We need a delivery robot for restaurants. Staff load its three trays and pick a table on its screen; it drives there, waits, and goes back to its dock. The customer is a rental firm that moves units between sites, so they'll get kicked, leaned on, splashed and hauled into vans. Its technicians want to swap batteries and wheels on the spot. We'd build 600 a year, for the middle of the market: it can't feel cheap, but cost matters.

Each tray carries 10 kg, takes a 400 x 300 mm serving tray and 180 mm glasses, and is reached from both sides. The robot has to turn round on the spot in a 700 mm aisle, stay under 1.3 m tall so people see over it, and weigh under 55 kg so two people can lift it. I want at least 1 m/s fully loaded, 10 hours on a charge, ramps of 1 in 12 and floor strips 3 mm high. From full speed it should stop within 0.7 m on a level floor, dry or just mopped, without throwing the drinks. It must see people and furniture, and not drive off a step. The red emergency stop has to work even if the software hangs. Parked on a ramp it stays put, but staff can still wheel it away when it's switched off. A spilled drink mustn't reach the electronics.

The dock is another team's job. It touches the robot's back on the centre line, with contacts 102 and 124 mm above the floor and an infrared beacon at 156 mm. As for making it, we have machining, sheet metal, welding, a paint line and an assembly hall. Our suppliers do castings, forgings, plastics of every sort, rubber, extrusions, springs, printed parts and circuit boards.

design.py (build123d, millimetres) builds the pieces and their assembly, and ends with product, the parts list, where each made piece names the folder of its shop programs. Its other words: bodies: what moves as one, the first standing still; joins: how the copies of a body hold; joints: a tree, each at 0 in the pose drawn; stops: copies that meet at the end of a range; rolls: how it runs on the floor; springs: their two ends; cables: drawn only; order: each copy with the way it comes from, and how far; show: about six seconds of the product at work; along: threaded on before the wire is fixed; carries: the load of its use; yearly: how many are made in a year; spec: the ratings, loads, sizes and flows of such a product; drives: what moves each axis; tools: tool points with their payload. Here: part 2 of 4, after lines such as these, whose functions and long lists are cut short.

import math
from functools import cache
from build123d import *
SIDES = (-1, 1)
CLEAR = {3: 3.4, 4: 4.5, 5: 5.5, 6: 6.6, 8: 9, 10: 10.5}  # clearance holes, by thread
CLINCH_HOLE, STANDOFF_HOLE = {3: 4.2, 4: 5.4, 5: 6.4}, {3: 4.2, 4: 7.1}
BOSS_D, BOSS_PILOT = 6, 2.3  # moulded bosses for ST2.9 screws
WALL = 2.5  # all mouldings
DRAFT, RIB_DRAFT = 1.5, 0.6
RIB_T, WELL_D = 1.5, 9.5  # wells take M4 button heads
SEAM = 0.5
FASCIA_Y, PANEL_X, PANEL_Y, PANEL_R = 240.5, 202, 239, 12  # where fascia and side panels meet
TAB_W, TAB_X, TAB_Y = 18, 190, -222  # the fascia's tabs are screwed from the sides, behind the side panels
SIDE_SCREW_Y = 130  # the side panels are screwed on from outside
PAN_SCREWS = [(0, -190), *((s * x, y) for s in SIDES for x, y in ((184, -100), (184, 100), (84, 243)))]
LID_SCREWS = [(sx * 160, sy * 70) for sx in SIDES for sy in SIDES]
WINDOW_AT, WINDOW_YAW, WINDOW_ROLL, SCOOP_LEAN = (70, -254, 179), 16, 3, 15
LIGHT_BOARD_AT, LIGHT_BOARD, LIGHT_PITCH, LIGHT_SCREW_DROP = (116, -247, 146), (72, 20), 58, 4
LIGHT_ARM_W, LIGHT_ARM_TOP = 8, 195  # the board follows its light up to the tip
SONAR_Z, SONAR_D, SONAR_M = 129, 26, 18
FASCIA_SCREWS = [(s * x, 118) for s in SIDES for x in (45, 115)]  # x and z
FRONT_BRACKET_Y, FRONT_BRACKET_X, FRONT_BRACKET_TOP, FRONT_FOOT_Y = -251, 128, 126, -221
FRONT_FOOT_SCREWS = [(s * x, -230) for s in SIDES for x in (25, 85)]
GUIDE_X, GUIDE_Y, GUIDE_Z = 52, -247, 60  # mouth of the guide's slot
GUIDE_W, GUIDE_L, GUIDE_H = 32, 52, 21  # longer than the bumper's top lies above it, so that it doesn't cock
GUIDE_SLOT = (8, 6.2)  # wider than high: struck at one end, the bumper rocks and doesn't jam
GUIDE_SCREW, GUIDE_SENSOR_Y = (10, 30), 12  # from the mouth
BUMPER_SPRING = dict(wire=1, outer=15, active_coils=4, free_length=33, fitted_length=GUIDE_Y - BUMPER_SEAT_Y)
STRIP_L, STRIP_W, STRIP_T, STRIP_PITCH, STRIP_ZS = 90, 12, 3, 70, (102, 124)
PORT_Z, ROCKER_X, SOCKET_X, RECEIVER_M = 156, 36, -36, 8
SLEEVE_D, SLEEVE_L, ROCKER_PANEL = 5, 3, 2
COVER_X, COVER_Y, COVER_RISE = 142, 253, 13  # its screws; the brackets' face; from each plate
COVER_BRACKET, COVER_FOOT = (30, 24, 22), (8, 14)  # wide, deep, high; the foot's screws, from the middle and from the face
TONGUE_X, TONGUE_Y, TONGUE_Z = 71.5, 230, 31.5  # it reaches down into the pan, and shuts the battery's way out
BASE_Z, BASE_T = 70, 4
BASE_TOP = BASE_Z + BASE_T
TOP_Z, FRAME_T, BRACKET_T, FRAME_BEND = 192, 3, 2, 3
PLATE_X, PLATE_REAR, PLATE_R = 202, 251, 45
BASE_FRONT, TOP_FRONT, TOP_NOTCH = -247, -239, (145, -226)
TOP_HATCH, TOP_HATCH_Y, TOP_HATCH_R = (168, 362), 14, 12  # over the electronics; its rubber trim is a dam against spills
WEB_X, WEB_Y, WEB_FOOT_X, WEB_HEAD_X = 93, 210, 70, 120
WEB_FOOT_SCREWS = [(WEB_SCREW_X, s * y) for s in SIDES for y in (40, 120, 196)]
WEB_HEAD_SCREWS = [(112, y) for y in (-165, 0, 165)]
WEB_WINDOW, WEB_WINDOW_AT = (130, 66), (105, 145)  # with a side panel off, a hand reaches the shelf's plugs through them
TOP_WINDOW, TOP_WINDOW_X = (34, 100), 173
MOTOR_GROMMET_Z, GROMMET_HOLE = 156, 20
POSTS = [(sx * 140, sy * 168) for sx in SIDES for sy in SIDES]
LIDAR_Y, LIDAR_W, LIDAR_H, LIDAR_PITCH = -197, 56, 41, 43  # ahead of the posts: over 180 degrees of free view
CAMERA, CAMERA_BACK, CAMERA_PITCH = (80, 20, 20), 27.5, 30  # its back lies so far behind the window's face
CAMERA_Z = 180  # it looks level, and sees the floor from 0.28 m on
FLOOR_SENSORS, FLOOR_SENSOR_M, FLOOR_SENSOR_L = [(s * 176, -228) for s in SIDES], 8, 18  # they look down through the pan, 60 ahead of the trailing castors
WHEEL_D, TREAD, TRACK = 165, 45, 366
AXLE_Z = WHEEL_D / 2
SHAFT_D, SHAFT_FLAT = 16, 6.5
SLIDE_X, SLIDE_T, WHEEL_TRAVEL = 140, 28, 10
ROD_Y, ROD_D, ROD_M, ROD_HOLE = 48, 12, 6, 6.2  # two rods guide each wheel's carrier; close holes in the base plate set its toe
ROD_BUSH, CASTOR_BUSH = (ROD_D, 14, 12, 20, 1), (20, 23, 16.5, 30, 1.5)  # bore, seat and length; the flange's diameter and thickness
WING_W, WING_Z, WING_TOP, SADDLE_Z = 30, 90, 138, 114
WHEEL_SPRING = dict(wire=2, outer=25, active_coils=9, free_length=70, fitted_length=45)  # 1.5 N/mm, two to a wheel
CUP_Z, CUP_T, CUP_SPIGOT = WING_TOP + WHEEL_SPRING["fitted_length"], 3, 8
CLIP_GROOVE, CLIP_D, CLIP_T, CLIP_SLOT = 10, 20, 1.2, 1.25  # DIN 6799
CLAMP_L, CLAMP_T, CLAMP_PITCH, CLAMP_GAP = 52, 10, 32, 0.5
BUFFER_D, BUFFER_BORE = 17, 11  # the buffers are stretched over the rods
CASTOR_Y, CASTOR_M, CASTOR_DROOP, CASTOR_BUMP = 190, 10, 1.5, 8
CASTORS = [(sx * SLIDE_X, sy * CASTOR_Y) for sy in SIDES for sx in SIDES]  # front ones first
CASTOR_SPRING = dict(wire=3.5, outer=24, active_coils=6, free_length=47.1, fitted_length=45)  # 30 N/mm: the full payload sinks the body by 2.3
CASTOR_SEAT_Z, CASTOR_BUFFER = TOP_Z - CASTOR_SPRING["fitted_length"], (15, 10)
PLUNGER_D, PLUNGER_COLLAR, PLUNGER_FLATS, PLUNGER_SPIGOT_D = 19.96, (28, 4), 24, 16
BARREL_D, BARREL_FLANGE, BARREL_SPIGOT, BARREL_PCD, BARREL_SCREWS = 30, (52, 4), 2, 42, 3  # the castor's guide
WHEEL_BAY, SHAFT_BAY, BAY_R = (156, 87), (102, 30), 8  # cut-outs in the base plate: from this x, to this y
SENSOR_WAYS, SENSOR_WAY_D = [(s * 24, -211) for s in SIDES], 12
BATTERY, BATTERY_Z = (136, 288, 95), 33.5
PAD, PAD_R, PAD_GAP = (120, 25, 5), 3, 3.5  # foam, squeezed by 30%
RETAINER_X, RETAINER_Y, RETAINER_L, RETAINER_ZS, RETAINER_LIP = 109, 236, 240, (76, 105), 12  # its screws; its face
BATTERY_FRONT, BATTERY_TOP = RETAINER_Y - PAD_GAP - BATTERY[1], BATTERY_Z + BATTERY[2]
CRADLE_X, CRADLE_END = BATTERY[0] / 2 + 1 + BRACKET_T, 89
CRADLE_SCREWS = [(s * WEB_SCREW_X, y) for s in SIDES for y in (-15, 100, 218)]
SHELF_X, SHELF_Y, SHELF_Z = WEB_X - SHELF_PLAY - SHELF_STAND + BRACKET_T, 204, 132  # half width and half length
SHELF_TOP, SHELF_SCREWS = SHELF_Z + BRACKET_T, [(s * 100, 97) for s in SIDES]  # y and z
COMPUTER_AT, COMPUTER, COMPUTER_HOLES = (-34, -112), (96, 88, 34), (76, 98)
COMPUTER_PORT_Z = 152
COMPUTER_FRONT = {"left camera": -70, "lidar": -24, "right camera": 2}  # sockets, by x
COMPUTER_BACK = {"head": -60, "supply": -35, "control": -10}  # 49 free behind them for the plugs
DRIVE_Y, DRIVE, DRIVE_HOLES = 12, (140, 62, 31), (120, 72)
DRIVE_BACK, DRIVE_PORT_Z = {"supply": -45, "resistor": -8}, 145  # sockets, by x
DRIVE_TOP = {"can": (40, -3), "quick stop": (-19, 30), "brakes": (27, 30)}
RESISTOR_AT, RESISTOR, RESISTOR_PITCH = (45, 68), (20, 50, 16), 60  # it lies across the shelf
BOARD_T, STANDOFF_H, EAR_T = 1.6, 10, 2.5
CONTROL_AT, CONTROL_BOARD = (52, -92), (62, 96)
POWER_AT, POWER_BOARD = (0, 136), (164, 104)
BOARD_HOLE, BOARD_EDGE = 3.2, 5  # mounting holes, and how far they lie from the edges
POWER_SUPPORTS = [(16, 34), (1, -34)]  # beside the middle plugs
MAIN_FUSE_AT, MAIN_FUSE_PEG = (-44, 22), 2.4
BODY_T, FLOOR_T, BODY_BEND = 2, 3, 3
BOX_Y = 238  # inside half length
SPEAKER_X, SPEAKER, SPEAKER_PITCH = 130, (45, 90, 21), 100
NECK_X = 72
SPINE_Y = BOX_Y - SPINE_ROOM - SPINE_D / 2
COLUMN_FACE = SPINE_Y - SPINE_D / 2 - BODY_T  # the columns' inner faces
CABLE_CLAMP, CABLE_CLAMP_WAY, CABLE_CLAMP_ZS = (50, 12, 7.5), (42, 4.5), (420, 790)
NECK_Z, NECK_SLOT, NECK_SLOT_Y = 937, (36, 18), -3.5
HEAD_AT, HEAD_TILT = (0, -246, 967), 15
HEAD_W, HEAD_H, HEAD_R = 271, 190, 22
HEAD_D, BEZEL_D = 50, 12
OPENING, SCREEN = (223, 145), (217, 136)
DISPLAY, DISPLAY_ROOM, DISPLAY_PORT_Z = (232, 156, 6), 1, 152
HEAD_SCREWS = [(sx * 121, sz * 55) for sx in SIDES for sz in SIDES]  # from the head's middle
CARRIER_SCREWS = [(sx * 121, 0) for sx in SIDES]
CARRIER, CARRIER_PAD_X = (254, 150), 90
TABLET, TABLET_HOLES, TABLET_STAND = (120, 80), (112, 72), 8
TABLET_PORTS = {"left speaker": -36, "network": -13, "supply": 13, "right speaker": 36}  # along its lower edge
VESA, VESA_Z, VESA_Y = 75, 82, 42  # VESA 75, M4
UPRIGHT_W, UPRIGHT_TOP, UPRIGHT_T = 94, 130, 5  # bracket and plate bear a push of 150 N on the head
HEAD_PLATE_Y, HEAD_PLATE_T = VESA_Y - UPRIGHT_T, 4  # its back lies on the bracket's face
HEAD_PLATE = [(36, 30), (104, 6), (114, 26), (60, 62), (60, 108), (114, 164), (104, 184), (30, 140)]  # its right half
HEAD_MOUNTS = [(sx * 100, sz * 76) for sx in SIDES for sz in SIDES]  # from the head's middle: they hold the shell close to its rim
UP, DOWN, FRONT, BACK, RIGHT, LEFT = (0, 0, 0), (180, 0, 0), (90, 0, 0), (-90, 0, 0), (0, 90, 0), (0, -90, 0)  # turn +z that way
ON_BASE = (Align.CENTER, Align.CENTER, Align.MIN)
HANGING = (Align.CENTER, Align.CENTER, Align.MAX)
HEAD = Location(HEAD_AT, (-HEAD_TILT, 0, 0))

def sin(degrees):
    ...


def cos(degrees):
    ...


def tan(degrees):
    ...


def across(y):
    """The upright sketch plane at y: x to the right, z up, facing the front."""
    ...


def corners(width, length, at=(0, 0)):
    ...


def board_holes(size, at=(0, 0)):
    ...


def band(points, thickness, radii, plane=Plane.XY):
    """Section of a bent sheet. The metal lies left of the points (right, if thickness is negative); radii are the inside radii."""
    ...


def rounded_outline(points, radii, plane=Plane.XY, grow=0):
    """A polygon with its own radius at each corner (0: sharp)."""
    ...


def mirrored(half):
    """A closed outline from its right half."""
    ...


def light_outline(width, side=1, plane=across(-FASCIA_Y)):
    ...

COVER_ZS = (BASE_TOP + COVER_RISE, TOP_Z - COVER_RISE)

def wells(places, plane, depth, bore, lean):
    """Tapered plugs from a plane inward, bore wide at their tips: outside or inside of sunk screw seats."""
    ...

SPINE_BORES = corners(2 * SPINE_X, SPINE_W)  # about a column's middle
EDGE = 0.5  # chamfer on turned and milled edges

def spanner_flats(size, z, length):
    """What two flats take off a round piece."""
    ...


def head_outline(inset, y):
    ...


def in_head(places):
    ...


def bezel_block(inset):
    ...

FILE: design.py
def make_head_bezel():
    with BuildPart() as bezel:
        add(bezel_block(0))
        add(bezel_block(WALL), mode=Mode.SUBTRACT)
        with BuildSketch(across(0)):
            with Locations((0, HEAD_H / 2)):
                RectangleRounded(*OPENING, 1)
        extrude(amount=-WALL, mode=Mode.SUBTRACT)
        with BuildSketch(across(WALL)):  # ribs that locate the display
            with Locations((0, HEAD_H / 2)):
                with GridLocations(120, DISPLAY[1] + 2 * DISPLAY_ROOM + RIB_T, 2, 2):
                    Rectangle(30, RIB_T)
                with GridLocations(DISPLAY[0] + 2 * DISPLAY_ROOM + RIB_T, 55, 2, 2):
                    Rectangle(RIB_T, 30)
        extrude(amount=-2.5)
        screws = in_head(HEAD_SCREWS + CARRIER_SCREWS)
        add(wells(screws, across(WALL), WALL - BEZEL_D, BOSS_D, RIB_DRAFT))
        add(wells(screws, across(BEZEL_D), BEZEL_D - WALL, BOSS_PILOT - 0.2, RIB_DRAFT), mode=Mode.SUBTRACT)
    return bezel.part


def back_block(inset):
    """The head's back as a solid, less inset; its screw wells reach the carrier and the head plate."""
    with BuildPart() as block:
        extrude(head_outline(inset, BEZEL_D), amount=BEZEL_D - HEAD_D + inset, taper=DRAFT)
        fillet(block.edges().group_by(Axis.Y)[-1], 4 - inset)
        add(wells(in_head(HEAD_SCREWS), across(HEAD_D + 1), HEAD_D + 1 - BEZEL_D - BODY_T - WALL + inset, 6.5 + 2 * inset, 1), mode=Mode.SUBTRACT)
        add(wells(in_head(HEAD_MOUNTS), across(HEAD_D + 1), HEAD_D + 1 - HEAD_PLATE_Y - WALL + inset, WELL_D + 2 * inset, DRAFT), mode=Mode.SUBTRACT)
    return block.part


VESA_SCREWS = corners(VESA, VESA, (0, VESA_Z))


def neck_opening(height):
    """The way in for bracket and cables, inside the column."""
    with BuildPart() as opening:
        with BuildSketch(across(VESA_Y + 2)):
            with Locations((0, 6)):
                Rectangle(UPRIGHT_W + 4, height, align=(Align.CENTER, Align.MAX))
        extrude(amount=HEAD_D, taper=-3)
    return opening.part


def make_head_back():
    with BuildPart() as ribs:  # two tie each mount to the rim
        for (x, z), at in zip(HEAD_MOUNTS, in_head(HEAD_MOUNTS)):
            for turn in (90 - math.copysign(90, x), math.copysign(90, z)):
                with BuildSketch(across(HEAD_D - WALL)):
                    with Locations(Location(at, turn)):
                        Rectangle(40, RIB_T, align=(Align.MIN, Align.CENTER))
                extrude(amount=HEAD_D - WALL - HEAD_PLATE_Y - SEAM, taper=RIB_DRAFT)
        add(back_block(WALL / 2), mode=Mode.INTERSECT)
    with BuildPart() as back:
        add(back_block(0))
        add(back_block(WALL), mode=Mode.SUBTRACT)
        add(ribs.part)
        with BuildSketch(across(HEAD_D)):
            for places, d in ((HEAD_SCREWS, CLEAR[3]), (HEAD_MOUNTS, CLEAR[4])):
                with Locations(in_head(places)):
                    Circle(d / 2)
        extrude(amount=HEAD_D, mode=Mode.SUBTRACT)
        with BuildSketch(across(HEAD_D)):  # vents
            with Locations((0, HEAD_H - 35)):
                with GridLocations(8, 0, 15, 1):
                    SlotOverall(24, 3, rotation=90)
        extrude(amount=WALL, mode=Mode.SUBTRACT)
        add(neck_opening(12), mode=Mode.SUBTRACT)
    return back.part


def make_head_plate():
    """Its four arms lead a push on the head from the shell's corners to the bracket. As seen from the front, from the head's lower edge."""
    with BuildPart() as plate:
        extrude(rounded_outline(mirrored(HEAD_PLATE), [20, 8, 8, 20, 20, 8, 8, 20] * 2), amount=HEAD_PLATE_T, dir=(0, 0, 1))
        with BuildSketch():
            for places, d in ((VESA_SCREWS, CLEAR[4]), (in_head(HEAD_MOUNTS), CLINCH_HOLE[4])):
                with Locations(places):
                    Circle(d / 2)
            with Locations((0, VESA_Z)):  # air for the processor's heat sink
                RectangleRounded(40, 56, 8)
        extrude(amount=HEAD_PLATE_T, mode=Mode.SUBTRACT)
    return plate.part


def make_display_carrier():
    with BuildPart() as carrier:
        with BuildSketch():
            RectangleRounded(*CARRIER, 6)
            with Locations(HEAD_SCREWS + CARRIER_SCREWS):
                Circle(CLEAR[3] / 2, mode=Mode.SUBTRACT)
            with Locations(corners(*TABLET_HOLES)):
                Circle(CLINCH_HOLE[3] / 2, mode=Mode.SUBTRACT)
            with Locations((0, DISPLAY_PORT_Z - HEAD_H / 2)):
                RectangleRounded(50, 18, 4, mode=Mode.SUBTRACT)
        extrude(amount=BODY_T)
    return carrier.part


def head_point(x, y, z):
    return tuple((HEAD * Pos(x, y, z)).position)


def make_head_bracket():
    foot, front, ear = NECK_Z + FLOOR_T, 2 - BOX_Y, NECK_X - 4
    _, top_y, top_z = head_point(0, VESA_Y, UPRIGHT_TOP)
    heel = top_y - (top_z - foot) * tan(HEAD_TILT)
    upright = Plane(HEAD * across(VESA_Y).location)
    with BuildPart() as bracket:
        extrude(band([(front, foot), (heel, foot), (top_y, top_z)], UPRIGHT_T, [UPRIGHT_T], Plane.YZ), amount=UPRIGHT_W / 2, both=True)
        with BuildSketch(Plane.XY.offset(foot)):  # ears over the spines, with a relief beside the bend
            for side in SIDES:
                inner, relief = side * UPRIGHT_W / 2, side * (UPRIGHT_W / 2 + UPRIGHT_T)
                points = [(inner, front), (side * ear, front), (side * ear, -COLUMN_FACE - 4), (relief, -COLUMN_FACE - 4), (relief, heel - 10.5), (inner, heel - 10.5)]
                Polygon(points[::side], align=None)
            with Locations([(x, y - SPINE_Y) for x, y in SPINE_BORES]):
                Circle(CLEAR[5] / 2, mode=Mode.SUBTRACT)
        extrude(amount=UPRIGHT_T)
        with BuildSketch(Plane.XY.offset(foot)):  # the cables' way runs through the bend
            with Locations((0, front + 6)):
                RectangleRounded(40, 60, 4, align=(Align.CENTER, Align.MIN))
        extrude(amount=25, mode=Mode.SUBTRACT)
        with BuildSketch(upright):
            with Locations((0, VESA_Z + 20)):
                RectangleRounded(40, 115, 4, align=(Align.CENTER, Align.MAX))
            with Locations(VESA_SCREWS):
                Circle(2)  # M4
        extrude(amount=UPRIGHT_T, mode=Mode.SUBTRACT)
    return bracket.part


def make_foam_pad():
    with BuildPart() as pad:
        with BuildSketch():
            RectangleRounded(*PAD[:2], PAD_R)
        extrude(amount=PAD[2])
    return pad.part


# ---------------------------------------------------------------- frame and suspension


def both_sides(places):
    return [(s * x, y) for s in SIDES for x, y in places]


def cover_feet(heels):
    return [tuple((heel * Pos(s * COVER_FOOT[0], -COVER_FOOT[1])).position)[:2] for heel in heels for s in SIDES]


# Cover brackets: where the heel lies, and the way that its upright faces
REAR_HEELS, RETAINER_HEELS = ([Location((s * x, y), 0) for s in SIDES] for x, y in ((COVER_X, COVER_Y), (RETAINER_X, RETAINER_Y)))
SIDE_HEELS = [Location((sx * PANEL_X, sy * SIDE_SCREW_Y), -90 * sx) for sx in SIDES for sy in SIDES]
TAB_HEELS = [Location((s * TAB_X, TAB_Y), -90 * s) for s in SIDES]
LOWER_HEELS = [Pos(0, 0, BASE_TOP) * heel for heel in REAR_HEELS + SIDE_HEELS + RETAINER_HEELS]
UPPER_HEELS = [Pos(0, 0, TOP_Z) * heel * Rot(0, 180, 0) for heel in REAR_HEELS + SIDE_HEELS + TAB_HEELS]
RODS = both_sides([(SLIDE_X, s * ROD_Y) for s in SIDES])
BARRELS = [Location((x, y, BASE_TOP), (0, 0, 0 if x > 0 else 180)) for x, y in CASTORS]
BARREL_HOLES = [(BARREL_PCD / 2 * cos(turn), BARREL_PCD / 2 * sin(turn)) for turn in range(0, 360, 360 // BARREL_SCREWS)]
BARREL_FEET = [tuple((barrel * Pos(hole)).position)[:2] for barrel in BARRELS for hole in BARREL_HOLES]
GUIDE_SCREWS = both_sides([(GUIDE_X + s * GUIDE_SCREW[0], GUIDE_Y + GUIDE_SCREW[1]) for s in SIDES])
LIDAR_SCREWS = corners(LIDAR_PITCH, LIDAR_PITCH, (0, LIDAR_Y))


def make_base_plate():
    """The battery lies in the slot that opens to the back, against its end."""
    (bay_x, bay_y), (shaft_x, shaft_y) = WHEEL_BAY, SHAFT_BAY
    half = [(PLATE_X, BASE_FRONT), (PLATE_X, -bay_y), (bay_x, -bay_y), (bay_x, -shaft_y), (shaft_x, -shaft_y), (shaft_x, shaft_y), (bay_x, shaft_y), (bay_x, bay_y),
            (PLATE_X, bay_y), (PLATE_X, PLATE_REAR), (WEB_FOOT_X, PLATE_REAR), (WEB_FOOT_X, BATTERY_FRONT)]
    radii = [PLATE_R, 3, BAY_R, 3, BAY_R, BAY_R, 3, BAY_R, 3, PLATE_R, 3, 5]
    clear = ((CASTORS, BARREL_D + 0.4), (RODS, ROD_HOLE), (FRONT_FOOT_SCREWS, CLEAR[4]), (SENSOR_WAYS, SENSOR_WAY_D), (FLOOR_SENSORS, FLOOR_SENSOR_M + 0.4))
    tapped = ((both_sides(WEB_FOOT_SCREWS) + CRADLE_SCREWS + cover_feet(LOWER_HEELS) + BARREL_FEET + PAN_SCREWS + GUIDE_SCREWS, 4),)
    with BuildPart() as plate:
        extrude(rounded_outline(mirrored(half), radii + radii[::-1], Plane.XY.offset(BASE_Z)), amount=BASE_T, dir=(0, 0, 1))
        with BuildSketch(Plane.XY.offset(BASE_Z)):
            for places, d in clear + tapped:
                with Locations(places):
                    Circle(d / 2)
        extrude(amount=BASE_T, mode=Mode.SUBTRACT)
    return plate.part


def camera_place(side):
    """Middle of a camera's back, with y pointing away from it."""
    return Location((side * WINDOW_AT[0], WINDOW_AT[1], CAMERA_Z), (0, 0, side * WINDOW_YAW)) * Pos(0, CAMERA_BACK)


CAMERA_DROP = TOP_Z - CAMERA_Z
CAMERA_FLANGE_SCREWS = [(s * CAMERA_PITCH / 2, 15) for s in SIDES]
CAMERA_HANGERS = [tuple((camera_place(side) * Pos(p)).position)[:2] for side in SIDES for p in CAMERA_FLANGE_SCREWS]


def make_top_plate():
    """The castors' springs bear under it, beside the posts."""
    notch_x, notch_y = TOP_NOTCH
    half = [(notch_x, notch_y), (notch_x, TOP_FRONT), (PLATE_X - 16, TOP_FRONT), (PLATE_X, TOP_FRONT + 24), (PLATE_X, PLATE_REAR)]
    clear = ((both_sides(WEB_HEAD_SCREWS), CLEAR[4]), (POSTS, CLEAR[8]), (RODS, CLEAR[ROD_M]), (LIDAR_SCREWS, CLEAR[3]), ([(0, LIDAR_Y)], 30))
    tapped = ((cover_feet(UPPER_HEELS) + LID_SCREWS + CASTORS, 4), (CAMERA_HANGERS, 3))
    with BuildPart() as plate:
        extrude(rounded_outline(mirrored(half), [3, 3, 3, 3, PLATE_R, PLATE_R, 3, 3, 3, 3], Plane.XY.offset(TOP_Z)), amount=BASE_T, dir=(0, 0, 1))
        with BuildSketch(Plane.XY.offset(TOP_Z)):
            with Locations((0, TOP_HATCH_Y)):
                RectangleRounded(*TOP_HATCH, TOP_HATCH_R)
            with Locations(both_sides([(TOP_WINDOW_X, 0)])):
                RectangleRounded(*TOP_WINDOW, 12)
            for places, d in clear + tapped:
                with Locations(places):
                    Circle(d / 2)
        extrude(amount=BASE_T, mode=Mode.SUBTRACT)
    return plate.part


def make_frame_web():
    """The right one of the two Z beams between base plate and top plate."""
    outer, under = WEB_X + FRAME_T, TOP_Z - FRAME_T
    tips = [(x, s * y) for x, y in CRADLE_SCREWS if x > 0 and y < WEB_Y for s in SIDES]  # room for the cradle's screws, whichever side it stands on
    with BuildPart() as web:
        section = band([(WEB_FOOT_X, BASE_TOP), (outer, BASE_TOP), (outer, under), (WEB_HEAD_X, under)], FRAME_T, [FRAME_BEND] * 2, across(0))
        extrude(section, amount=WEB_Y, both=True)
        with BuildSketch(Plane.YZ.offset(WEB_X)):
            with Locations((0, MOTOR_GROMMET_Z)):
                Circle(GROMMET_HOLE / 2)
            with Locations(both_sides([WEB_WINDOW_AT])):
                RectangleRounded(*WEB_WINDOW, 12)
            with Locations(SHELF_SCREWS):
                Circle(CLEAR[4] / 2)
        extrude(amount=FRAME_T, mode=Mode.SUBTRACT)
        for places, d, z in ((WEB_FOOT_SCREWS + tips, CLEAR[4], BASE_TOP), (WEB_HEAD_SCREWS, CLINCH_HOLE[4], under)):
            with BuildSketch(Plane.XY.offset(z)):
                with Locations(places):
                    Circle(d / 2)
            extrude(amount=FRAME_T, mode=Mode.SUBTRACT)
    return web.part


def make_battery_cradle():
    """A trough under the base plate's slot, whose two sides it ties together."""
    flange = BASE_Z - BRACKET_T
    half = [(CRADLE_X, BATTERY_Z - BRACKET_T), (CRADLE_X, flange), (CRADLE_END, flange)]
    with BuildPart() as cradle:
        section = band([*((-x, z) for x, z in half[::-1]), *half], BRACKET_T, [BRACKET_T] * 4, across(BATTERY_FRONT))
        extrude(section, amount=TONGUE_Y - BATTERY_FRONT, dir=(0, 1, 0))
        with BuildSketch(Plane.XY.offset(flange)):
            with Locations(CRADLE_SCREWS + both_sides([(x, y) for x, y in WEB_FOOT_SCREWS if y > BATTERY_FRONT])):  # its screws, and room for the tips of the webs'
                Circle(CLEAR[4] / 2)
        extrude(amount=BRACKET_T, mode=Mode.SUBTRACT)
    return cradle.part


RETAINER_SCREWS = both_sides([(RETAINER_X, COVER_ZS[0])])


def make_battery_retainer():
    """Its foam pad presses the battery against the slot's end."""
    low, high = RETAINER_ZS
    with BuildPart() as retainer:
        extrude(band([(RETAINER_Y, high), (RETAINER_Y, low), (RETAINER_Y + RETAINER_LIP, low)], BRACKET_T, [BRACKET_T], Plane.YZ), amount=RETAINER_L / 2, both=True)
        with BuildSketch(across(RETAINER_Y)):
            with Locations(RETAINER_SCREWS):
                Circle(CLEAR[4] / 2)
        extrude(amount=-BRACKET_T, mode=Mode.SUBTRACT)
    return retainer.part


CASE_SCREWS = corners(*COMPUTER_HOLES, COMPUTER_AT) + corners(*DRIVE_HOLES, (0, DRIVE_Y)) + [(RESISTOR_AT[0] + s * RESISTOR_PITCH / 2, RESISTOR_AT[1]) for s in SIDES]
POWER_HOLES = board_holes(POWER_BOARD) + POWER_SUPPORTS
BOARD_SCREWS = board_holes(CONTROL_BOARD, CONTROL_AT) + [(POWER_AT[0] + x, POWER_AT[1] + y) for x, y in POWER_HOLES]


def make_electronics_shelf():
    """It carries computer, drive and boards, and slides in from the back on the webs' feet, like a drawer."""
    low = BASE_TOP + FRAME_T
    with BuildPart() as shelf:
        section = band([(-SHELF_X, low), (-SHELF_X, SHELF_TOP), (SHELF_X, SHELF_TOP), (SHELF_X, low)], -BRACKET_T, [BRACKET_T] * 2, across(0))
        extrude(section, amount=SHELF_Y, both=True)
        with BuildSketch(Plane.XY.offset(SHELF_Z)):
            with Locations(CASE_SCREWS + BOARD_SCREWS):
                Circle(CLINCH_HOLE[3] / 2)
        extrude(amount=BRACKET_T, mode=Mode.SUBTRACT)
        with BuildSketch(Plane.YZ):
            with Locations(SHELF_SCREWS):
                Circle(STANDOFF_HOLE[4] / 2)
        extrude(amount=SHELF_X, both=True, mode=Mode.SUBTRACT)
    return shelf.part


def make_fascia_bracket():
    with BuildPart() as bracket:
        section = band([(FRONT_BRACKET_Y, FRONT_BRACKET_TOP), (FRONT_BRACKET_Y, BASE_TOP), (FRONT_FOOT_Y, BASE_TOP)], BRACKET_T, [BRACKET_T], Plane.YZ)
        extrude(section, amount=FRONT_BRACKET_X, both=True)
        with BuildSketch(across(FRONT_BRACKET_Y)):
            with Locations(FASCIA_SCREWS):
                Circle(CLEAR[3] / 2)
            with Locations((0, SONAR_Z)):
                Circle(SONAR_D / 2)
        extrude(amount=-BRACKET_T, mode=Mode.SUBTRACT)
        with BuildSketch(Plane.XY.offset(BASE_TOP)):
            with Locations(FRONT_FOOT_SCREWS):
                Circle(CLINCH_HOLE[4] / 2)
        extrude(amount=BRACKET_T, mode=Mode.SUBTRACT)
    return bracket.part


def make_cover_bracket():
    """Drawn from its heel; a cover, or the battery's retainer, is screwed to its upright."""
    wide, deep, high = COVER_BRACKET
    with BuildPart() as bracket:
        extrude(band([(-deep, 0), (0, 0), (0, high)], BRACKET_T, [BRACKET_T], Plane.YZ), amount=wide / 2, both=True)
        with BuildSketch(across(0)):
            with Locations((0, COVER_RISE)):
                Circle(CLINCH_HOLE[4] / 2)
        extrude(amount=BRACKET_T, mode=Mode.SUBTRACT)
        with BuildSketch():
            with Locations([(s * COVER_FOOT[0], -COVER_FOOT[1]) for s in SIDES]):
                Circle(CLEAR[4] / 2)
        extrude(amount=BRACKET_T, mode=Mode.SUBTRACT)
    return bracket.part


def make_camera_bracket():
    with BuildPart() as bracket:
        extrude(band([(0, -12), (0, CAMERA_DROP), (22, CAMERA_DROP)], -BRACKET_T, [BRACKET_T], Plane.YZ), amount=CAMERA_PITCH / 2 + 7, both=True)
        with BuildSketch(across(0)):
            SlotOverall(14, 7)  # for the plug
            with GridLocations(CAMERA_PITCH, 0, 2, 1):
                Circle(CLEAR[3] / 2)
        extrude(amount=-BRACKET_T, mode=Mode.SUBTRACT)
        with BuildSketch(Plane.XY.offset(CAMERA_DROP)):
            with Locations(CAMERA_FLANGE_SCREWS):
                Circle(CLEAR[3] / 2)
        extrude(amount=-BRACKET_T, mode=Mode.SUBTRACT)
    return bracket.part


# The wheel's carrier is drawn about the axle.
SOLE, WING, GROOVE_W = CLAMP_GAP - SHAFT_FLAT, (WING_Z - AXLE_Z, WING_TOP - AXLE_Z), SHAFT_D + 0.1
WING_YS, SADDLE = (ROD_Y - WING_W / 2, ROD_Y + WING_W / 2), SADDLE_Z - AXLE_Z
CLAMP_SCREWS, CLAMP_TAP, CLAMP_CORE, CLAMP_DRILL = [(0, s * CLAMP_PITCH / 2) for s in SIDES], 17, 5, 21


def carrier_outline():
    (low, high), (inner, outer) = WING, WING_YS
    half, radii = [(CLAMP_L / 2, SOLE), (CLAMP_L / 2, low), (outer, low), (outer, high), (inner, high), (inner, SADDLE)], [2, 7, 2, 2, 2, 7]
    with BuildSketch(Plane.YZ) as outline:
        add(rounded_outline(mirrored(half), radii + radii[::-1]))
        with Locations((0, SHAFT_D / 2)):  # the motor's shaft lies in this groove
            RectangleRounded(GROOVE_W, 40, GROOVE_W / 2 - 0.01, align=(Align.CENTER, Align.MAX), mode=Mode.SUBTRACT)
    return outline.sketch


def bush_seat(bush, low, high):
    """A reamed bore H7 with a lead-in at each end."""
    r = bush[1] / 2
    with BuildPart() as seat:
        with BuildSketch(Plane.XZ):
            Polygon((0, low), (r + EDGE, low), (r, low + EDGE), (r, high - EDGE), (r + EDGE, high), (0, high), align=None)
        revolve(axis=Axis.Z)
    return seat.part


def make_wheel_carrier():
    seat = bush_seat(ROD_BUSH, *WING)
    with BuildPart() as carrier:
        extrude(carrier_outline(), amount=SLIDE_T / 2, both=True)
        with Locations([(0, s * ROD_Y) for s in SIDES]):
            add(seat, mode=Mode.SUBTRACT)
        with Locations([(x, y, SOLE) for x, y in CLAMP_SCREWS]):
            Cylinder(CLAMP_CORE / 2, CLAMP_DRILL, align=ON_BASE, mode=Mode.SUBTRACT)
            Cylinder(3, CLAMP_TAP, align=ON_BASE, mode=Mode.SUBTRACT)  # M6
    return carrier.part


def make_shaft_clamp():
    """It bears on the shaft's flat, and so takes the motor's torque; its screws are drawn to 9 N m, from below."""
    with BuildPart() as clamp:
        with BuildSketch():
            RectangleRounded(SLIDE_T, CLAMP_L, 4)
            with Locations(CLAMP_SCREWS):
                Circle(CLEAR[6] / 2, mode=Mode.SUBTRACT)
        extrude(amount=CLAMP_T)
    return clamp.part

ROD_L, ROD_GROOVE_Z, ROD_TAP, ROD_CORE, ROD_DRILL = TOP_Z - BASE_TOP, CUP_Z + CUP_T - BASE_TOP, 12, 5, 16


def make_guide_rod():
    """Bright bar h9. It is screwed between the two plates, which so share its loads; a clip in the groove holds the spring's cup."""
    with BuildPart() as rod:
        Cylinder(ROD_D / 2, ROD_L, align=ON_BASE)
        chamfer(rod.edges().filter_by(GeomType.CIRCLE), EDGE)
        with Locations((0, 0, ROD_GROOVE_Z)):
            Cylinder(ROD_D / 2, CLIP_SLOT, align=ON_BASE, mode=Mode.SUBTRACT)
            Cylinder(CLIP_GROOVE / 2, CLIP_SLOT, align=ON_BASE)
        with Locations((0, 0, 0), (0, 0, ROD_L)):
            Cylinder(ROD_CORE / 2, 2 * ROD_DRILL, mode=Mode.SUBTRACT)
            Cylinder(ROD_M / 2, 2 * ROD_TAP, mode=Mode.SUBTRACT)  # M6
    return rod.part


CUP_D, CUP_SPIGOT_D, CUP_BORE = 26, 20, 12.2


def make_spring_cup():
    with BuildPart() as cup:
        Cylinder(CUP_D / 2, CUP_T, align=ON_BASE)
        Cylinder(CUP_SPIGOT_D / 2, CUP_SPIGOT, align=HANGING)
        chamfer(cup.edges().group_by(Axis.Z)[0], EDGE)
        Cylinder(CUP_BORE / 2, 4 * CUP_SPIGOT, mode=Mode.SUBTRACT)
    return cup.part


PLUNGER_SEAT, PLUNGER_L = CASTOR_SEAT_Z - BASE_Z, TOP_Z - CASTOR_BUFFER[1] - CASTOR_BUMP - BASE_Z
PLUNGER_SHANK, PLUNGER_TAP, PLUNGER_CORE, PLUNGER_DRILL = PLUNGER_SEAT - PLUNGER_COLLAR[1], 18, 8.5, 23
BARREL_H = PLUNGER_SHANK - CASTOR_DROOP - CASTOR_BUSH[4] - BASE_T


def make_castor_guide():
    """Its flange lies on z = 0."""
    with BuildPart() as guide:
        with Locations((0, 0, -BARREL_SPIGOT)):
            Cylinder(BARREL_D / 2, BARREL_SPIGOT + BARREL_H, align=ON_BASE)
        chamfer(guide.edges().filter_by(GeomType.CIRCLE), EDGE)
        Cylinder(BARREL_FLANGE[0] / 2, BARREL_FLANGE[1], align=ON_BASE)
        add(bush_seat(CASTOR_BUSH, -BARREL_SPIGOT, BARREL_H), mode=Mode.SUBTRACT)
        with Locations(BARREL_HOLES):
            Hole(CLEAR[4] / 2)
    return guide.part


def make_castor_plunger():
    """The castor is screwed into its foot, while a spanner holds the collar. The collar carries the spring and ends the droop; the spigot meets the buffer."""
    with BuildPart() as plunger:
        Cylinder(PLUNGER_D / 2, PLUNGER_SHANK, align=ON_BASE)
        Cylinder(PLUNGER_SPIGOT_D / 2, PLUNGER_L, align=ON_BASE)
        ends = plunger.edges().filter_by(GeomType.CIRCLE).group_by(Axis.Z)
        chamfer(ends[0] + ends[-1], EDGE)
        with Locations((0, 0, PLUNGER_SHANK)):
            Cylinder(PLUNGER_COLLAR[0] / 2, PLUNGER_COLLAR[1], align=ON_BASE)
        add(spanner_flats(PLUNGER_FLATS, PLUNGER_SHANK, PLUNGER_COLLAR[1]), mode=Mode.SUBTRACT)
        Cylinder(PLUNGER_CORE / 2, PLUNGER_DRILL, align=ON_BASE, mode=Mode.SUBTRACT)
        Cylinder(CASTOR_M / 2, PLUNGER_TAP, align=ON_BASE, mode=Mode.SUBTRACT)  # M10
    return plunger.part


def tube(outer, bore, length):
    with BuildPart() as piece:
        Cylinder(outer / 2, length, align=ON_BASE)
        Cylinder(bore / 2, length, align=ON_BASE, mode=Mode.SUBTRACT)
    return piece.part


def coil(spring):
    return tube(spring["outer"], spring["outer"] - 2 * spring["wire"], spring["fitted_length"])


def make_wheel_spring():
    return coil(WHEEL_SPRING)


def make_castor_spring():
    return coil(CASTOR_SPRING)


def make_bumper_spring():
    return coil(BUMPER_SPRING)


# The flanges of the carrier's bushes meet the buffers.
DROOP_L, BUMP_L = (gap - ROD_BUSH[4] - WHEEL_TRAVEL for gap in (WING_Z - BASE_TOP, CUP_Z - CUP_SPIGOT - WING_TOP))


def make_droop_buffer():
    return tube(BUFFER_D, BUFFER_BORE, DROOP_L)


def make_bump_buffer():
    return tube(BUFFER_D, BUFFER_BORE, BUMP_L)


GUIDE_TOP = BASE_Z - GUIDE_Z
SENSOR_PILOT_DEPTH = 8.5


def make_bumper_guide():
    """Drawn from the mouth of its slot; the sensor is screwed under it."""
    with BuildPart() as guide:
        with Locations((0, 0, GUIDE_TOP)):
            Box(GUIDE_W, GUIDE_L, GUIDE_H, align=(Align.CENTER, Align.MIN, Align.MAX))
        with BuildSketch(across(GUIDE_L)):
            SlotOverall(*GUIDE_SLOT)
        extrude(amount=GUIDE_L, mode=Mode.SUBTRACT)
        with Locations([(s * GUIDE_SCREW[0], GUIDE_SCREW[1], GUIDE_TOP) for s in SIDES]):
            Cylinder(CLEAR[4] / 2, GUIDE_H, align=HANGING, mode=Mode.SUBTRACT)
        with Locations([(s * SENSOR_PITCH / 2, GUIDE_SENSOR_Y, GUIDE_TOP - GUIDE_H) for s in SIDES]):
            Cylinder(BOSS_PILOT / 2, SENSOR_PILOT_DEPTH, align=ON_BASE, mode=Mode.SUBTRACT)
    return guide.part


SINK_M3 = 6.8  # ISO 10642


def make_charging_strip():
    with BuildPart() as strip:
        with BuildSketch():
            SlotOverall(STRIP_L, STRIP_W)
        extrude(amount=STRIP_T)
        with Locations([(s * STRIP_PITCH / 2, 0, STRIP_T) for s in SIDES]):
            CounterSinkHole(CLEAR[3] / 2, SINK_M3 / 2, counter_sink_angle=90)
    return strip.part


def bare_board(size, holes):
    with BuildPart() as board:
        with BuildSketch():
            RectangleRounded(*size, 2)
            with Locations(holes):
                Circle(BOARD_HOLE / 2, mode=Mode.SUBTRACT)
        extrude(amount=BOARD_T)
    return board.part


LIGHT_HOLES = [(s * LIGHT_PITCH / 2, -LIGHT_SCREW_DROP) for s in SIDES]


def make_power_board():
    with BuildPart() as board:
        add(bare_board(POWER_BOARD, POWER_HOLES))
        with Locations(MAIN_FUSE_AT):
            Hole(MAIN_FUSE_PEG / 2)
    return board.part


def make_control_board():
    return bare_board(CONTROL_BOARD, board_holes(CONTROL_BOARD))


def light_board(side):
    """As seen from the front, about the middle of its broad part."""
    x, _, z = LIGHT_BOARD_AT
    arm = light_outline(LIGHT_ARM_W, side, Plane((-side * x, -z, 0)))
    with BuildPart() as board:
        extrude(arm, amount=BOARD_T, dir=(0, 0, 1))
        split(bisect_by=across(LIGHT_ARM_TOP - z), keep=Keep.TOP)
        add(bare_board(LIGHT_BOARD, LIGHT_HOLES))
    return board.part


def make_left_light_board():
    return light_board(-1)


def make_right_light_board():
    return light_board(1)



# Hub motor: z runs outward from the shaft's shoulder; the shaft's flat faces +x.
HUB_Z = (TRACK - TREAD) / 2 - SLIDE_X - SLIDE_T / 2
RIM_R, MAGNET_R, STATOR_R, STACK_Z, STACK_L = 70, 66, 62, 19, 18
HUB_BEARING, HUB_BEARING_ZS = (17, 35, 10), (HUB_Z, 38)  # 6003-2RS
BRAKE_DS, BRAKE_Z, BRAKE_L = (84, 52), 24, 21.2


def make_motor_stator():
    with BuildPart() as stator:
        Cylinder(SHAFT_D / 2, SLIDE_T, align=HANGING)
        chamfer(stator.edges().group_by(Axis.Z)[0], 0.8)
        with Locations((SHAFT_FLAT, 0, 0)):
            Box(SHAFT_D, SHAFT_D, SLIDE_T, align=(Align.MIN, Align.CENTER, Align.MAX), mode=Mode.SUBTRACT)
        Cylinder(11, HUB_Z - 0.1, align=ON_BASE)
        Cylinder(HUB_BEARING[0] / 2 - 0.03, HUB_BEARING_ZS[1] + HUB_BEARING[2], align=ON_BASE)
        with Locations((0, 0, HUB_Z + HUB_BEARING[2] + 0.1)):
            Cylinder(11, HUB_BEARING_ZS[1] - HUB_Z - HUB_BEARING[2] - 0.2, align=ON_BASE)
        with BuildSketch(Plane.XY.offset(STACK_Z)):  # 27 wound teeth
            Circle(STATOR_R)
            with PolarLocations(STATOR_R, 27):
                Rectangle(36, 2.5, mode=Mode.SUBTRACT)
        extrude(amount=STACK_L)
        with Locations((0, 0, STACK_Z)):
            Cylinder(4, STACK_Z + SLIDE_T, align=HANGING, mode=Mode.SUBTRACT)  # the cable leaves through the shaft
        with Locations((0, 0, BRAKE_Z)):
            add(tube(*BRAKE_DS, BRAKE_L), mode=Mode.SUBTRACT)
    return stator.part


def make_motor_brake():
    """Its springs press a lined ring against the hub's wall; drawn as its coil holds it open, in one piece"""
    with BuildPart() as brake:
        with Locations((0, 0, BRAKE_Z)):
            add(tube(*BRAKE_DS, BRAKE_L))
    return brake.part


def make_motor_encoder():
    with BuildPart() as board:
        with Locations((0, 0, STACK_Z)):
            Cylinder(38, BOARD_T, align=HANGING)
            Cylinder(11, BOARD_T, align=HANGING, mode=Mode.SUBTRACT)
    return board.part


def make_motor_hub():
    inner, outer = HUB_BEARING_ZS
    seat, wide, face = HUB_BEARING[1] / 2, HUB_BEARING[2], HUB_Z + TREAD
    with BuildPart() as hub:
        with BuildSketch(Plane.XZ):
            Polygon((seat, inner), (24, inner), (27, inner + 2), (RIM_R, inner + 2), (RIM_R, face - 2), (30, face - 2), (26, face), (0, face), (0, outer + wide + 1),
                    (seat - 3, outer + wide + 1), (seat - 3, outer + wide), (seat, outer + wide), (seat, outer), (22, outer), (24, face - 6), (MAGNET_R, face - 6),
                    (MAGNET_R, inner + 6), (24, inner + 6), (22, inner + wide), (seat, inner + wide), align=None)
        revolve(axis=Axis.Z)
    return hub.part


def make_motor_magnets():
    with BuildPart() as ring:
        with Locations((0, 0, STACK_Z - 1)):
            add(tube(2 * MAGNET_R, 2 * STATOR_R + 1.2, STACK_L + 2))
    return ring.part


def make_motor_bearing():
    with BuildPart() as bearing:
        add(tube(HUB_BEARING[1], HUB_BEARING[0], HUB_BEARING[2]))
        for z in (0, HUB_BEARING[2] - 0.5):
            with Locations((0, 0, z)):
                add(tube(30, 22.5, 0.5), mode=Mode.SUBTRACT)  # seals
    return bearing.part


def make_motor_tyre():
    with BuildPart() as tyre:
        with Locations((0, 0, HUB_Z)):
            Cylinder(WHEEL_D / 2, TREAD, align=ON_BASE)
            fillet(tyre.edges().filter_by(GeomType.CIRCLE), 9)
            Cylinder(RIM_R, TREAD, align=ON_BASE, mode=Mode.SUBTRACT)
    return tyre.part


# Twin-wheel castor 60, M10 x 15: the collar seats at z = 0, the wheels trail toward +x. Ball bearings and wheel centres aren't drawn
CASTOR_D, CASTOR_W, CASTOR_WHEEL_W, CASTOR_TRAIL, CASTOR_COLLAR, CASTOR_PIN = 60, 54, 18.5, 22, 3, 8
CASTOR_AXLE = Location((CASTOR_TRAIL, 0, CASTOR_D / 2 - BASE_Z), FRONT)
CASTOR_PIN_L = CASTOR_COLLAR + 27


def make_castor_stem():
    with BuildPart() as stem:
        Cylinder(CASTOR_M / 2, 15, align=ON_BASE)
        chamfer(stem.edges().sort_by(Axis.Z)[-1], 1)
        with BuildSketch():
            RegularPolygon(8, 6, major_radius=False)
        extrude(amount=-CASTOR_COLLAR)
        Cylinder(CASTOR_PIN / 2, CASTOR_PIN_L, align=HANGING)
    return stem.part


def make_castor_hood():
    """It lies between the two wheels, and only its swivel boss is higher than they."""
    gap = CASTOR_W - 2 * CASTOR_WHEEL_W
    with BuildPart() as hood:
        with BuildSketch(Plane.XZ):
            with Locations((CASTOR_TRAIL, CASTOR_AXLE.position.Z)):
                Circle(CASTOR_D / 2 - 1)
                Rectangle(3 * CASTOR_D, 3 * CASTOR_D, rotation=35, align=(Align.CENTER, Align.MAX), mode=Mode.SUBTRACT)
        extrude(amount=gap / 2, both=True)
        fillet(hood.edges().filter_by(GeomType.CIRCLE), 1.5)
        with Locations((0, 0, -CASTOR_COLLAR - 0.2)):
            Cylinder(gap / 2 + 1, CASTOR_D / 2, align=HANGING)
        with Locations(CASTOR_AXLE):
            Cylinder(0.3 * CASTOR_D, gap)
            with Locations([(0, 0, s * (CASTOR_W + gap) / 4) for s in SIDES]):
                Cylinder(CASTOR_D / 2 + 1, CASTOR_WHEEL_W, mode=Mode.SUBTRACT)
            Cylinder(3, CASTOR_W - 8)
        Cylinder(CASTOR_PIN / 2 + 0.1, CASTOR_PIN_L + 0.2, align=HANGING, mode=Mode.SUBTRACT)
    return hood.part


def make_castor_wheel():
    """On +z of the axle."""
    with BuildPart() as wheel:
        with Locations((0, 0, CASTOR_W / 2)):
            Cylinder(CASTOR_D / 2, CASTOR_WHEEL_W - 0.3, align=HANGING)
            fillet(wheel.edges().filter_by(GeomType.CIRCLE), 2.5)
            Cylinder(0.36 * CASTOR_D, 1.5, align=HANGING, mode=Mode.SUBTRACT)
            Cylinder(0.12 * CASTOR_D, 3, align=HANGING)
        Cylinder(3.1, CASTOR_W - 7.8, mode=Mode.SUBTRACT)
    return wheel.part


# Rubber buffer with a stud: its plate seats on z = 0.
BUFFER_STUD, BUFFER_PLATE, BUFFER_TIP_D = (4, 10), (13, 1.5), 12.6


def make_castor_buffer_stud():
    with BuildPart() as stud:
        Cylinder(BUFFER_STUD[0] / 2, BUFFER_STUD[1], align=ON_BASE)
        chamfer(stud.edges().group_by(Axis.Z)[-1], 0.4)
        Cylinder(BUFFER_PLATE[0] / 2, BUFFER_PLATE[1], align=HANGING)
    return stud.part


def make_castor_buffer():
    with BuildPart() as buffer:
        Cone(BUFFER_TIP_D / 2, CASTOR_BUFFER[0] / 2, CASTOR_BUFFER[1], align=HANGING)
        fillet(buffer.edges().group_by(Axis.Z)[0], 0.9)
        Cylinder(BUFFER_PLATE[0] / 2, BUFFER_PLATE[1], align=HANGING, mode=Mode.SUBTRACT)
    return buffer.part


def make_battery():
    with BuildPart() as pack:
        Box(*BATTERY, align=ON_BASE)
        fillet(pack.edges(), 4)
    return pack.part


def eared_case(size, holes):
    """A box on z = 0 with a flat flange at both ends along y."""
    with BuildPart() as case:
        Box(*size, align=ON_BASE)
        fillet(case.edges().filter_by(Axis.Z), 3)
        with BuildSketch():
            RectangleRounded(max(holes[0], 10) + 10, holes[1] + 10, 3)
            with Locations(list(set(corners(*holes)))):
                Circle(CLEAR[3] / 2, mode=Mode.SUBTRACT)
        extrude(amount=EAR_T)
    return case.part


SOCKET_DEPTH = 3


def make_computer():
    wide, deep, high = COMPUTER
    with BuildPart() as computer:
        add(eared_case(COMPUTER, COMPUTER_HOLES))
        with Locations((0, 0, high)):  # cooling fins
            with GridLocations(7, 0, 12, 1):
                Box(4, deep, 6, align=HANGING, mode=Mode.SUBTRACT)
        for side, ports in zip(SIDES, (COMPUTER_FRONT, COMPUTER_BACK)):
            with Locations([(x - COMPUTER_AT[0], side * deep / 2, COMPUTER_PORT_Z - SHELF_TOP) for x in ports.values()]):
                Box(14, 2 * SOCKET_DEPTH, 8, mode=Mode.SUBTRACT)
    return computer.part


def make_servo_drive():
    wide, deep, high = DRIVE
    with BuildPart() as drive:
        add(eared_case(DRIVE, DRIVE_HOLES))
        with Locations([(s * wide / 2, 0, MOTOR_GROMMET_Z - SHELF_TOP) for s in SIDES]):  # motor and encoder sockets
            Box(2 * SOCKET_DEPTH, 40, 12, mode=Mode.SUBTRACT)
        with Locations([(x, deep / 2, DRIVE_PORT_Z - SHELF_TOP) for x in DRIVE_BACK.values()]):
            Box(18, 2 * SOCKET_DEPTH, 10, mode=Mode.SUBTRACT)
        with Locations([(x, y - DRIVE_Y, high) for x, y in DRIVE_TOP.values()]):
            Box(12, 8, 2 * SOCKET_DEPTH, mode=Mode.SUBTRACT)
    return drive.part


def make_brake_resistor():
    return eared_case(RESISTOR, (0, RESISTOR_PITCH))


def make_speaker():
    with BuildPart() as speaker:
        add(eared_case(SPEAKER, (0, SPEAKER_PITCH)))
        with BuildSketch():  # the cone faces down
            SlotOverall(SPEAKER[1] - 22, SPEAKER[0] - 10, rotation=90)
        extrude(amount=4, taper=45, mode=Mode.SUBTRACT)
    return speaker.part


def make_lidar():
    with BuildPart() as lidar:
        with BuildSketch():
            RectangleRounded(LIDAR_W, LIDAR_W, 6)
        extrude(amount=12)
        Cylinder(LIDAR_W / 2 - 2, LIDAR_H, align=ON_BASE)
        fillet(lidar.edges().group_by(Axis.Z)[-1], 3)
        with Locations(corners(LIDAR_PITCH, LIDAR_PITCH)):
            Cylinder(1.5, 6, align=ON_BASE, mode=Mode.SUBTRACT)
        Box(12, 6, SOCKET_DEPTH, align=ON_BASE, mode=Mode.SUBTRACT)
    return lidar.part


def make_depth_camera():
    """Its back lies on z = 0."""
    long, high, deep = CAMERA
    with BuildPart() as camera:
        with BuildSketch():
            RectangleRounded(long, high, 6)
        extrude(amount=deep)
        with Locations([(x, 0, deep) for x in (-25, 0, 25)]):  # lenses and projector
            Cylinder(5, 1, align=HANGING, mode=Mode.SUBTRACT)
        with GridLocations(CAMERA_PITCH, 0, 2, 1):
            Cylinder(1.5, 6, align=ON_BASE, mode=Mode.SUBTRACT)
        Box(10, 5, SOCKET_DEPTH, align=ON_BASE, mode=Mode.SUBTRACT)
    return camera.part


SONAR_L, RECEIVER_L, SENSOR_NUT_T = 28, 18, 4


def threaded_sensor(face, thread, length):
    """Its flange seats on z = 0."""
    with BuildPart() as sensor:
        Cylinder(face / 2, 1.5, align=ON_BASE)
        fillet(sensor.edges().group_by(Axis.Z)[-1], 0.8)
        Cylinder(thread / 2, length, align=HANGING)
    return sensor.part


def make_sonar():
    return threaded_sensor(SONAR_D, SONAR_M, SONAR_L)


def make_sonar_nut():
    return make_nut(SONAR_M, 22, SENSOR_NUT_T)


def make_dock_receiver():
    return threaded_sensor(RECEIVER_M + 3, RECEIVER_M, RECEIVER_L)


def make_dock_receiver_nut():
    return make_nut(RECEIVER_M, 11, SENSOR_NUT_T)


def make_floor_sensor():
    return threaded_sensor(FLOOR_SENSOR_M + 3, FLOOR_SENSOR_M, FLOOR_SENSOR_L)


def make_floor_sensor_nut():
    return make_nut(FLOOR_SENSOR_M, 11, SENSOR_NUT_T)


def make_display_frame():
    """The glass faces +z and lies on z = 0."""
    with BuildPart() as frame:
        Box(*DISPLAY, align=HANGING)
        Box(*(side + 2 * DISPLAY_ROOM for side in SCREEN), 2, align=HANGING, mode=Mode.SUBTRACT)
    return frame.part


def make_display_screen():
    with BuildPart() as screen:
        Box(*SCREEN, 2, align=HANGING)
    return screen.part


TABLET_PORT_H = 10


def make_interface_board():
    with BuildPart() as board:
        add(bare_board(TABLET, corners(*TABLET_HOLES)))
        with Locations((0, 0, BOARD_T)):
            Box(36, 36, 9, align=ON_BASE)  # processor's heat sink
            with Locations((36, 8)):
                Box(14, 14, 2, align=ON_BASE)  # Wi-Fi module
            with Locations([(x, 6 - TABLET[1] / 2) for x in TABLET_PORTS.values()]):
                Box(15, 12, TABLET_PORT_H, align=ON_BASE)
            with Locations((0, TABLET[1] / 2 - 3)):
                Box(30, 6, 3, align=ON_BASE)  # display socket
        with Locations([(x, -TABLET[1] / 2, BOARD_T + TABLET_PORT_H / 2) for x in TABLET_PORTS.values()]):
            Box(12, 2 * SOCKET_DEPTH, 7, mode=Mode.SUBTRACT)
    return board.part


# Emergency stop for a 16 mm hole: the collar seats on z = 0.
STOP_M, STOP_COLLAR, STOP_HEAD, STOP_RISE, STOP_TRAVEL, STOP_THREAD_L, STOP_DEEP = 16, (32, 7), (28, 9), 20, 4, 9.5, 28
STOP_TAG, STOP_TAG_PITCH = 6, (8.8, 13.3)


def make_stop_collar():
    with BuildPart() as body:
        Cylinder(STOP_COLLAR[0] / 2, STOP_COLLAR[1], align=ON_BASE)
        fillet(body.edges().group_by(Axis.Z)[-1], 1.2)
        Cylinder(STOP_M / 2, STOP_THREAD_L, align=HANGING)
        with Locations((0, 0, STOP_COLLAR[1])):
            Cylinder(6.6, 12, align=HANGING, mode=Mode.SUBTRACT)
    return body.part


def make_stop_button():
    with BuildPart() as head:
        with Locations((0, 0, STOP_RISE)):
            Cylinder(STOP_HEAD[0] / 2, STOP_HEAD[1], align=HANGING)
            fillet(head.edges().group_by(Axis.Z)[-1], 2)
            Cylinder(6.5, STOP_RISE, align=HANGING)
    return head.part


def make_stop_nut():
    return make_nut(STOP_M, 19, SENSOR_NUT_T)


def make_stop_contacts():
    with BuildPart() as contacts:
        with Locations((0, 0, -STOP_THREAD_L)):
            Box(20, 20, 6, align=HANGING)
            with GridLocations(STOP_TAG_PITCH[0], 0, 2, 1):
                Box(8.5, 17.8, STOP_DEEP - STOP_THREAD_L, align=HANGING)
        with Locations((0, 0, -STOP_DEEP)):
            with GridLocations(*STOP_TAG_PITCH, 2, 2):
                Box(2.8, 0.5, STOP_TAG, align=HANGING)
    return contacts.part


# Push button for a 16 mm hole: the head seats on z = 0.
RELEASE_M, RELEASE_HEAD, RELEASE_BUTTON, RELEASE_TRAVEL, RELEASE_THREAD_L, RELEASE_DEEP, RELEASE_NUT_T = 16, (18, 2), (12, 2.8), 2.5, 15, 26, 3
RELEASE_TAG, RELEASE_TAG_PITCH, RELEASE_SUNK = 7, 4, 0.5


def make_release_switch():
    with BuildPart() as body:
        Cylinder(RELEASE_HEAD[0] / 2, RELEASE_HEAD[1], align=ON_BASE)
        chamfer(body.edges().sort_by(Axis.Z)[-1], 0.8)
        Cylinder(RELEASE_M / 2, RELEASE_THREAD_L, align=HANGING)
        Cylinder(RELEASE_M / 2 - 1, RELEASE_DEEP, align=HANGING)
        with Locations((0, 0, -RELEASE_DEEP)):
            with GridLocations(RELEASE_TAG_PITCH, 0, 3, 1):
                Box(0.5, 2.8, RELEASE_TAG, align=HANGING)
        with Locations((0, 0, -RELEASE_SUNK - RELEASE_TRAVEL)):
            Cylinder(RELEASE_BUTTON[0] / 2 + 0.1, RELEASE_THREAD_L, align=ON_BASE, mode=Mode.SUBTRACT)
    return body.part


def make_release_button():
    with BuildPart() as button:
        with Locations((0, 0, -RELEASE_SUNK)):
            Cylinder(RELEASE_BUTTON[0] / 2, RELEASE_BUTTON[1], align=ON_BASE)
        fillet(button.edges().sort_by(Axis.Z)[-1], 0.25)
    return button.part


def make_release_nut():
    return make_nut(RELEASE_M, 18, RELEASE_NUT_T)


SENSOR_W, SENSOR_T, SENSOR_FOOT, SENSOR_PITCH = 24, 6, 3, 18
SENSOR_FORK, SENSOR_GAP, SENSOR_BEAM = (13.4, 18), 6, 13


def make_bumper_sensor():
    with BuildPart() as sensor:
        with BuildSketch():
            RectangleRounded(SENSOR_W, 2 * SENSOR_FOOT, 1)
            with Locations((0, -SENSOR_FOOT)):
                Rectangle(*SENSOR_FORK, align=(Align.CENTER, Align.MIN))
            with Locations((0, SENSOR_FOOT)):
                Rectangle(SENSOR_GAP, SENSOR_FORK[1], align=(Align.CENTER, Align.MIN), mode=Mode.SUBTRACT)
            with GridLocations(SENSOR_PITCH, 0, 2, 1):
                Circle(1.6, mode=Mode.SUBTRACT)
        extrude(amount=SENSOR_T)
    return sensor.part


# Round rocker switch for a 20 mm hole: the panel's face lies on z = 0.
ROCKER_HOLE, ROCKER_BALL, ROCKER_TIP, ROCKER_DEEP, ROCKER_TAG, ROCKER_PITCH = 20, 16.6, 10, 14, 8, 7


def make_power_switch():
    r = ROCKER_HOLE / 2 - 0.15
    with BuildPart() as body:
        Cylinder(11.5, 2, align=ON_BASE)
        fillet(body.edges().group_by(Axis.Z)[-1], 1)
        Cylinder(r, ROCKER_DEEP, align=HANGING)
        with BuildSketch(Plane.XZ):  # sprung wings
            Polygon(mirrored([(r - 0.6, 1 - ROCKER_DEEP), (r + 0.6, -ROCKER_PANEL - 0.02)]), align=None)
        extrude(amount=2.5, both=True)
        Sphere(ROCKER_BALL / 2 + 0.2, mode=Mode.SUBTRACT)
        with Locations([(0, s * ROCKER_PITCH / 2, -ROCKER_DEEP) for s in SIDES]):
            Box(4.8, 0.8, ROCKER_TAG, align=HANGING)
    return body.part


def make_power_rocker():
    r = ROCKER_BALL / 2
    with BuildPart() as rocker:
        with Locations(Rot(ROCKER_TIP, 0, 0)):
            Sphere(r)
            with Locations((0, 0, -r / 2)):
                Box(2 * r, 2 * r, r, align=HANGING, mode=Mode.SUBTRACT)
            for side, align in ((1, Align.MIN), (-1, Align.MAX)):
                with Locations(Location((0, 0, 1.8), (side * ROCKER_TIP, 0, 0))):
                    Box(3 * r, 3 * r, 2 * r, align=(Align.CENTER, align, Align.MIN), mode=Mode.SUBTRACT)
    return rocker.part


SOCKET_M, SOCKET_L, SOCKET_TAG, SOCKET_PITCH = 12, 14, 4.5, 8  # barrel socket 5.5 x 2.5


def make_charge_socket():
    with BuildPart() as socket:
        Cylinder(SOCKET_M / 2, SOCKET_L, align=HANGING)
        Cylinder(6.9, 2, align=ON_BASE)
        chamfer(socket.edges().group_by(Axis.Z)[-1], 0.5)
        with Locations((0, 0, -8)):
            Cylinder(3.15, 10, align=ON_BASE, mode=Mode.SUBTRACT)
            Cylinder(1.2, 9, align=ON_BASE)
        with Locations([(0, s * SOCKET_PITCH / 2, -SOCKET_L) for s in SIDES]):
            Box(2.2, 0.4, SOCKET_TAG, align=HANGING)
    return socket.part


def make_charge_socket_nut():
    return make_nut(SOCKET_M, 14, SENSOR_NUT_T)


# Round panel sockets and their plugs: the panel's back lies on z = 0.
BODY_SOCKET_M, BODY_SOCKET_FLANGE, BODY_SOCKET_FRONT, BODY_SOCKET_BACK, BODY_NUT_T = 16, (19, 2.5), 11.5, 12, 2
BODY_PLUG_D, BODY_PLUG_L, BODY_PLUG_GRIP = 19, 39, 5.5
COUPLING_M = {"body": 16, "network": 12}  # the thread that each plug's ring screws on: GX16, M12


def make_panel_socket(coupling):
    with BuildPart() as socket:
        Cylinder(coupling / 2, BODY_SOCKET_FRONT, align=ON_BASE)
        chamfer(socket.edges().sort_by(Axis.Z)[-1], 0.4)
        Cylinder(BODY_SOCKET_M / 2, BODY_SOCKET_FRONT - BODY_PLUG_GRIP - SEAM, align=ON_BASE)
        Cylinder(BODY_SOCKET_FLANGE[0] / 2, BODY_SOCKET_FLANGE[1], align=HANGING)
        Cylinder(coupling / 2, BODY_SOCKET_BACK, align=HANGING)
    return socket.part


def make_cable_plug(coupling):
    """Its mouth lies on z = 0."""
    ring = BODY_PLUG_D - BODY_SOCKET_M + coupling
    with BuildPart() as shell:
        Cylinder(ring / 2, BODY_PLUG_L / 3, align=ON_BASE)
        Cylinder(coupling / 2, BODY_PLUG_L, align=ON_BASE)
        chamfer(shell.edges().sort_by(Axis.Z)[-1], 2)
        Cylinder(coupling / 2, BODY_PLUG_GRIP, align=ON_BASE, mode=Mode.SUBTRACT)
    return shell.part


RING_T, RING_REACH, RING_BARREL_Z = 0.8, 17, 2.4


def make_ring_terminal():
    """The barrel points along +x."""
    with BuildPart() as terminal:
        Cylinder(3.3, RING_T, align=ON_BASE)
        Box(8, 3.5, RING_T, align=(Align.MIN, Align.CENTER, Align.MIN))
        Cylinder(1.6, RING_T, align=ON_BASE, mode=Mode.SUBTRACT)
        with Locations(Location((7, 0, RING_BARREL_Z), RIGHT)):
            Cylinder(2.3, RING_REACH - 7, align=ON_BASE)
    return terminal.part


def make_grommet(hole, bore, panel):
    """The panel's face lies on z = 0."""
    with BuildPart() as grommet:
        Cylinder(hole / 2 + 2.5, 2, align=ON_BASE)
        fillet(grommet.edges().filter_by(GeomType.CIRCLE), 0.8)
        with Locations((0, 0, -panel)):
            Cone(hole / 2 - 0.8, hole / 2 + 0.8, 2, align=HANGING)  # the lip, with its lead-in
        Cylinder(hole / 2, panel, align=HANGING)
        Cylinder(bore / 2, 20, mode=Mode.SUBTRACT)
    return grommet.part


def edge_trim(size, radius, panel, lip):
    """As it lies round an opening; the panel's face is on z = 0."""
    with BuildPart() as trim:
        for grow, z, high in ((1, 0, lip), (0, -panel, panel), (0.8, -panel - 1, 1)):
            with BuildSketch(Plane.XY.offset(z)):
                for by, mode in ((grow, Mode.ADD), (-1, Mode.SUBTRACT)):
                    long, wide = (side + 2 * by for side in size)
                    RectangleRounded(long, wide, radius + by, mode=mode) if radius else SlotOverall(long, wide, mode=mode)
            extrude(amount=high)
    return trim.part


def make_edge_trim():
    return edge_trim(NECK_SLOT, None, FLOOR_T, 1)


def make_hatch_trim():
    return edge_trim(TOP_HATCH, TOP_HATCH_R, BASE_T, 2.5)


def make_cable_clamp():
    """Its adhesive base lies on z = 0; the cables run along y."""
    with BuildPart() as clamp:
        Box(*CABLE_CLAMP, align=ON_BASE)
        fillet(clamp.edges().filter_by(Axis.Y).group_by(Axis.Z)[-1], 2)
        with Locations((0, 0, CABLE_CLAMP[2] / 2)):
            Box(CABLE_CLAMP_WAY[0], CABLE_CLAMP[1], CABLE_CLAMP_WAY[1], mode=Mode.SUBTRACT)
    return clamp.part


def make_contact_sleeve():
    return tube(SLEEVE_D, 3.2, SLEEVE_L)


# ---------------------------------------------------------------- standard parts

BUTTON_HEADS = {3: (5.7, 1.65, 2), 4: (7.6, 2.2, 2.5), 5: (9.5, 2.75, 3), 6: (10.5, 3.3, 4), 8: (14, 4.4, 5)}  # diameter, height, key
CAP_HEADS = {4: (7, 4, 3), 6: (10, 6, 5)}
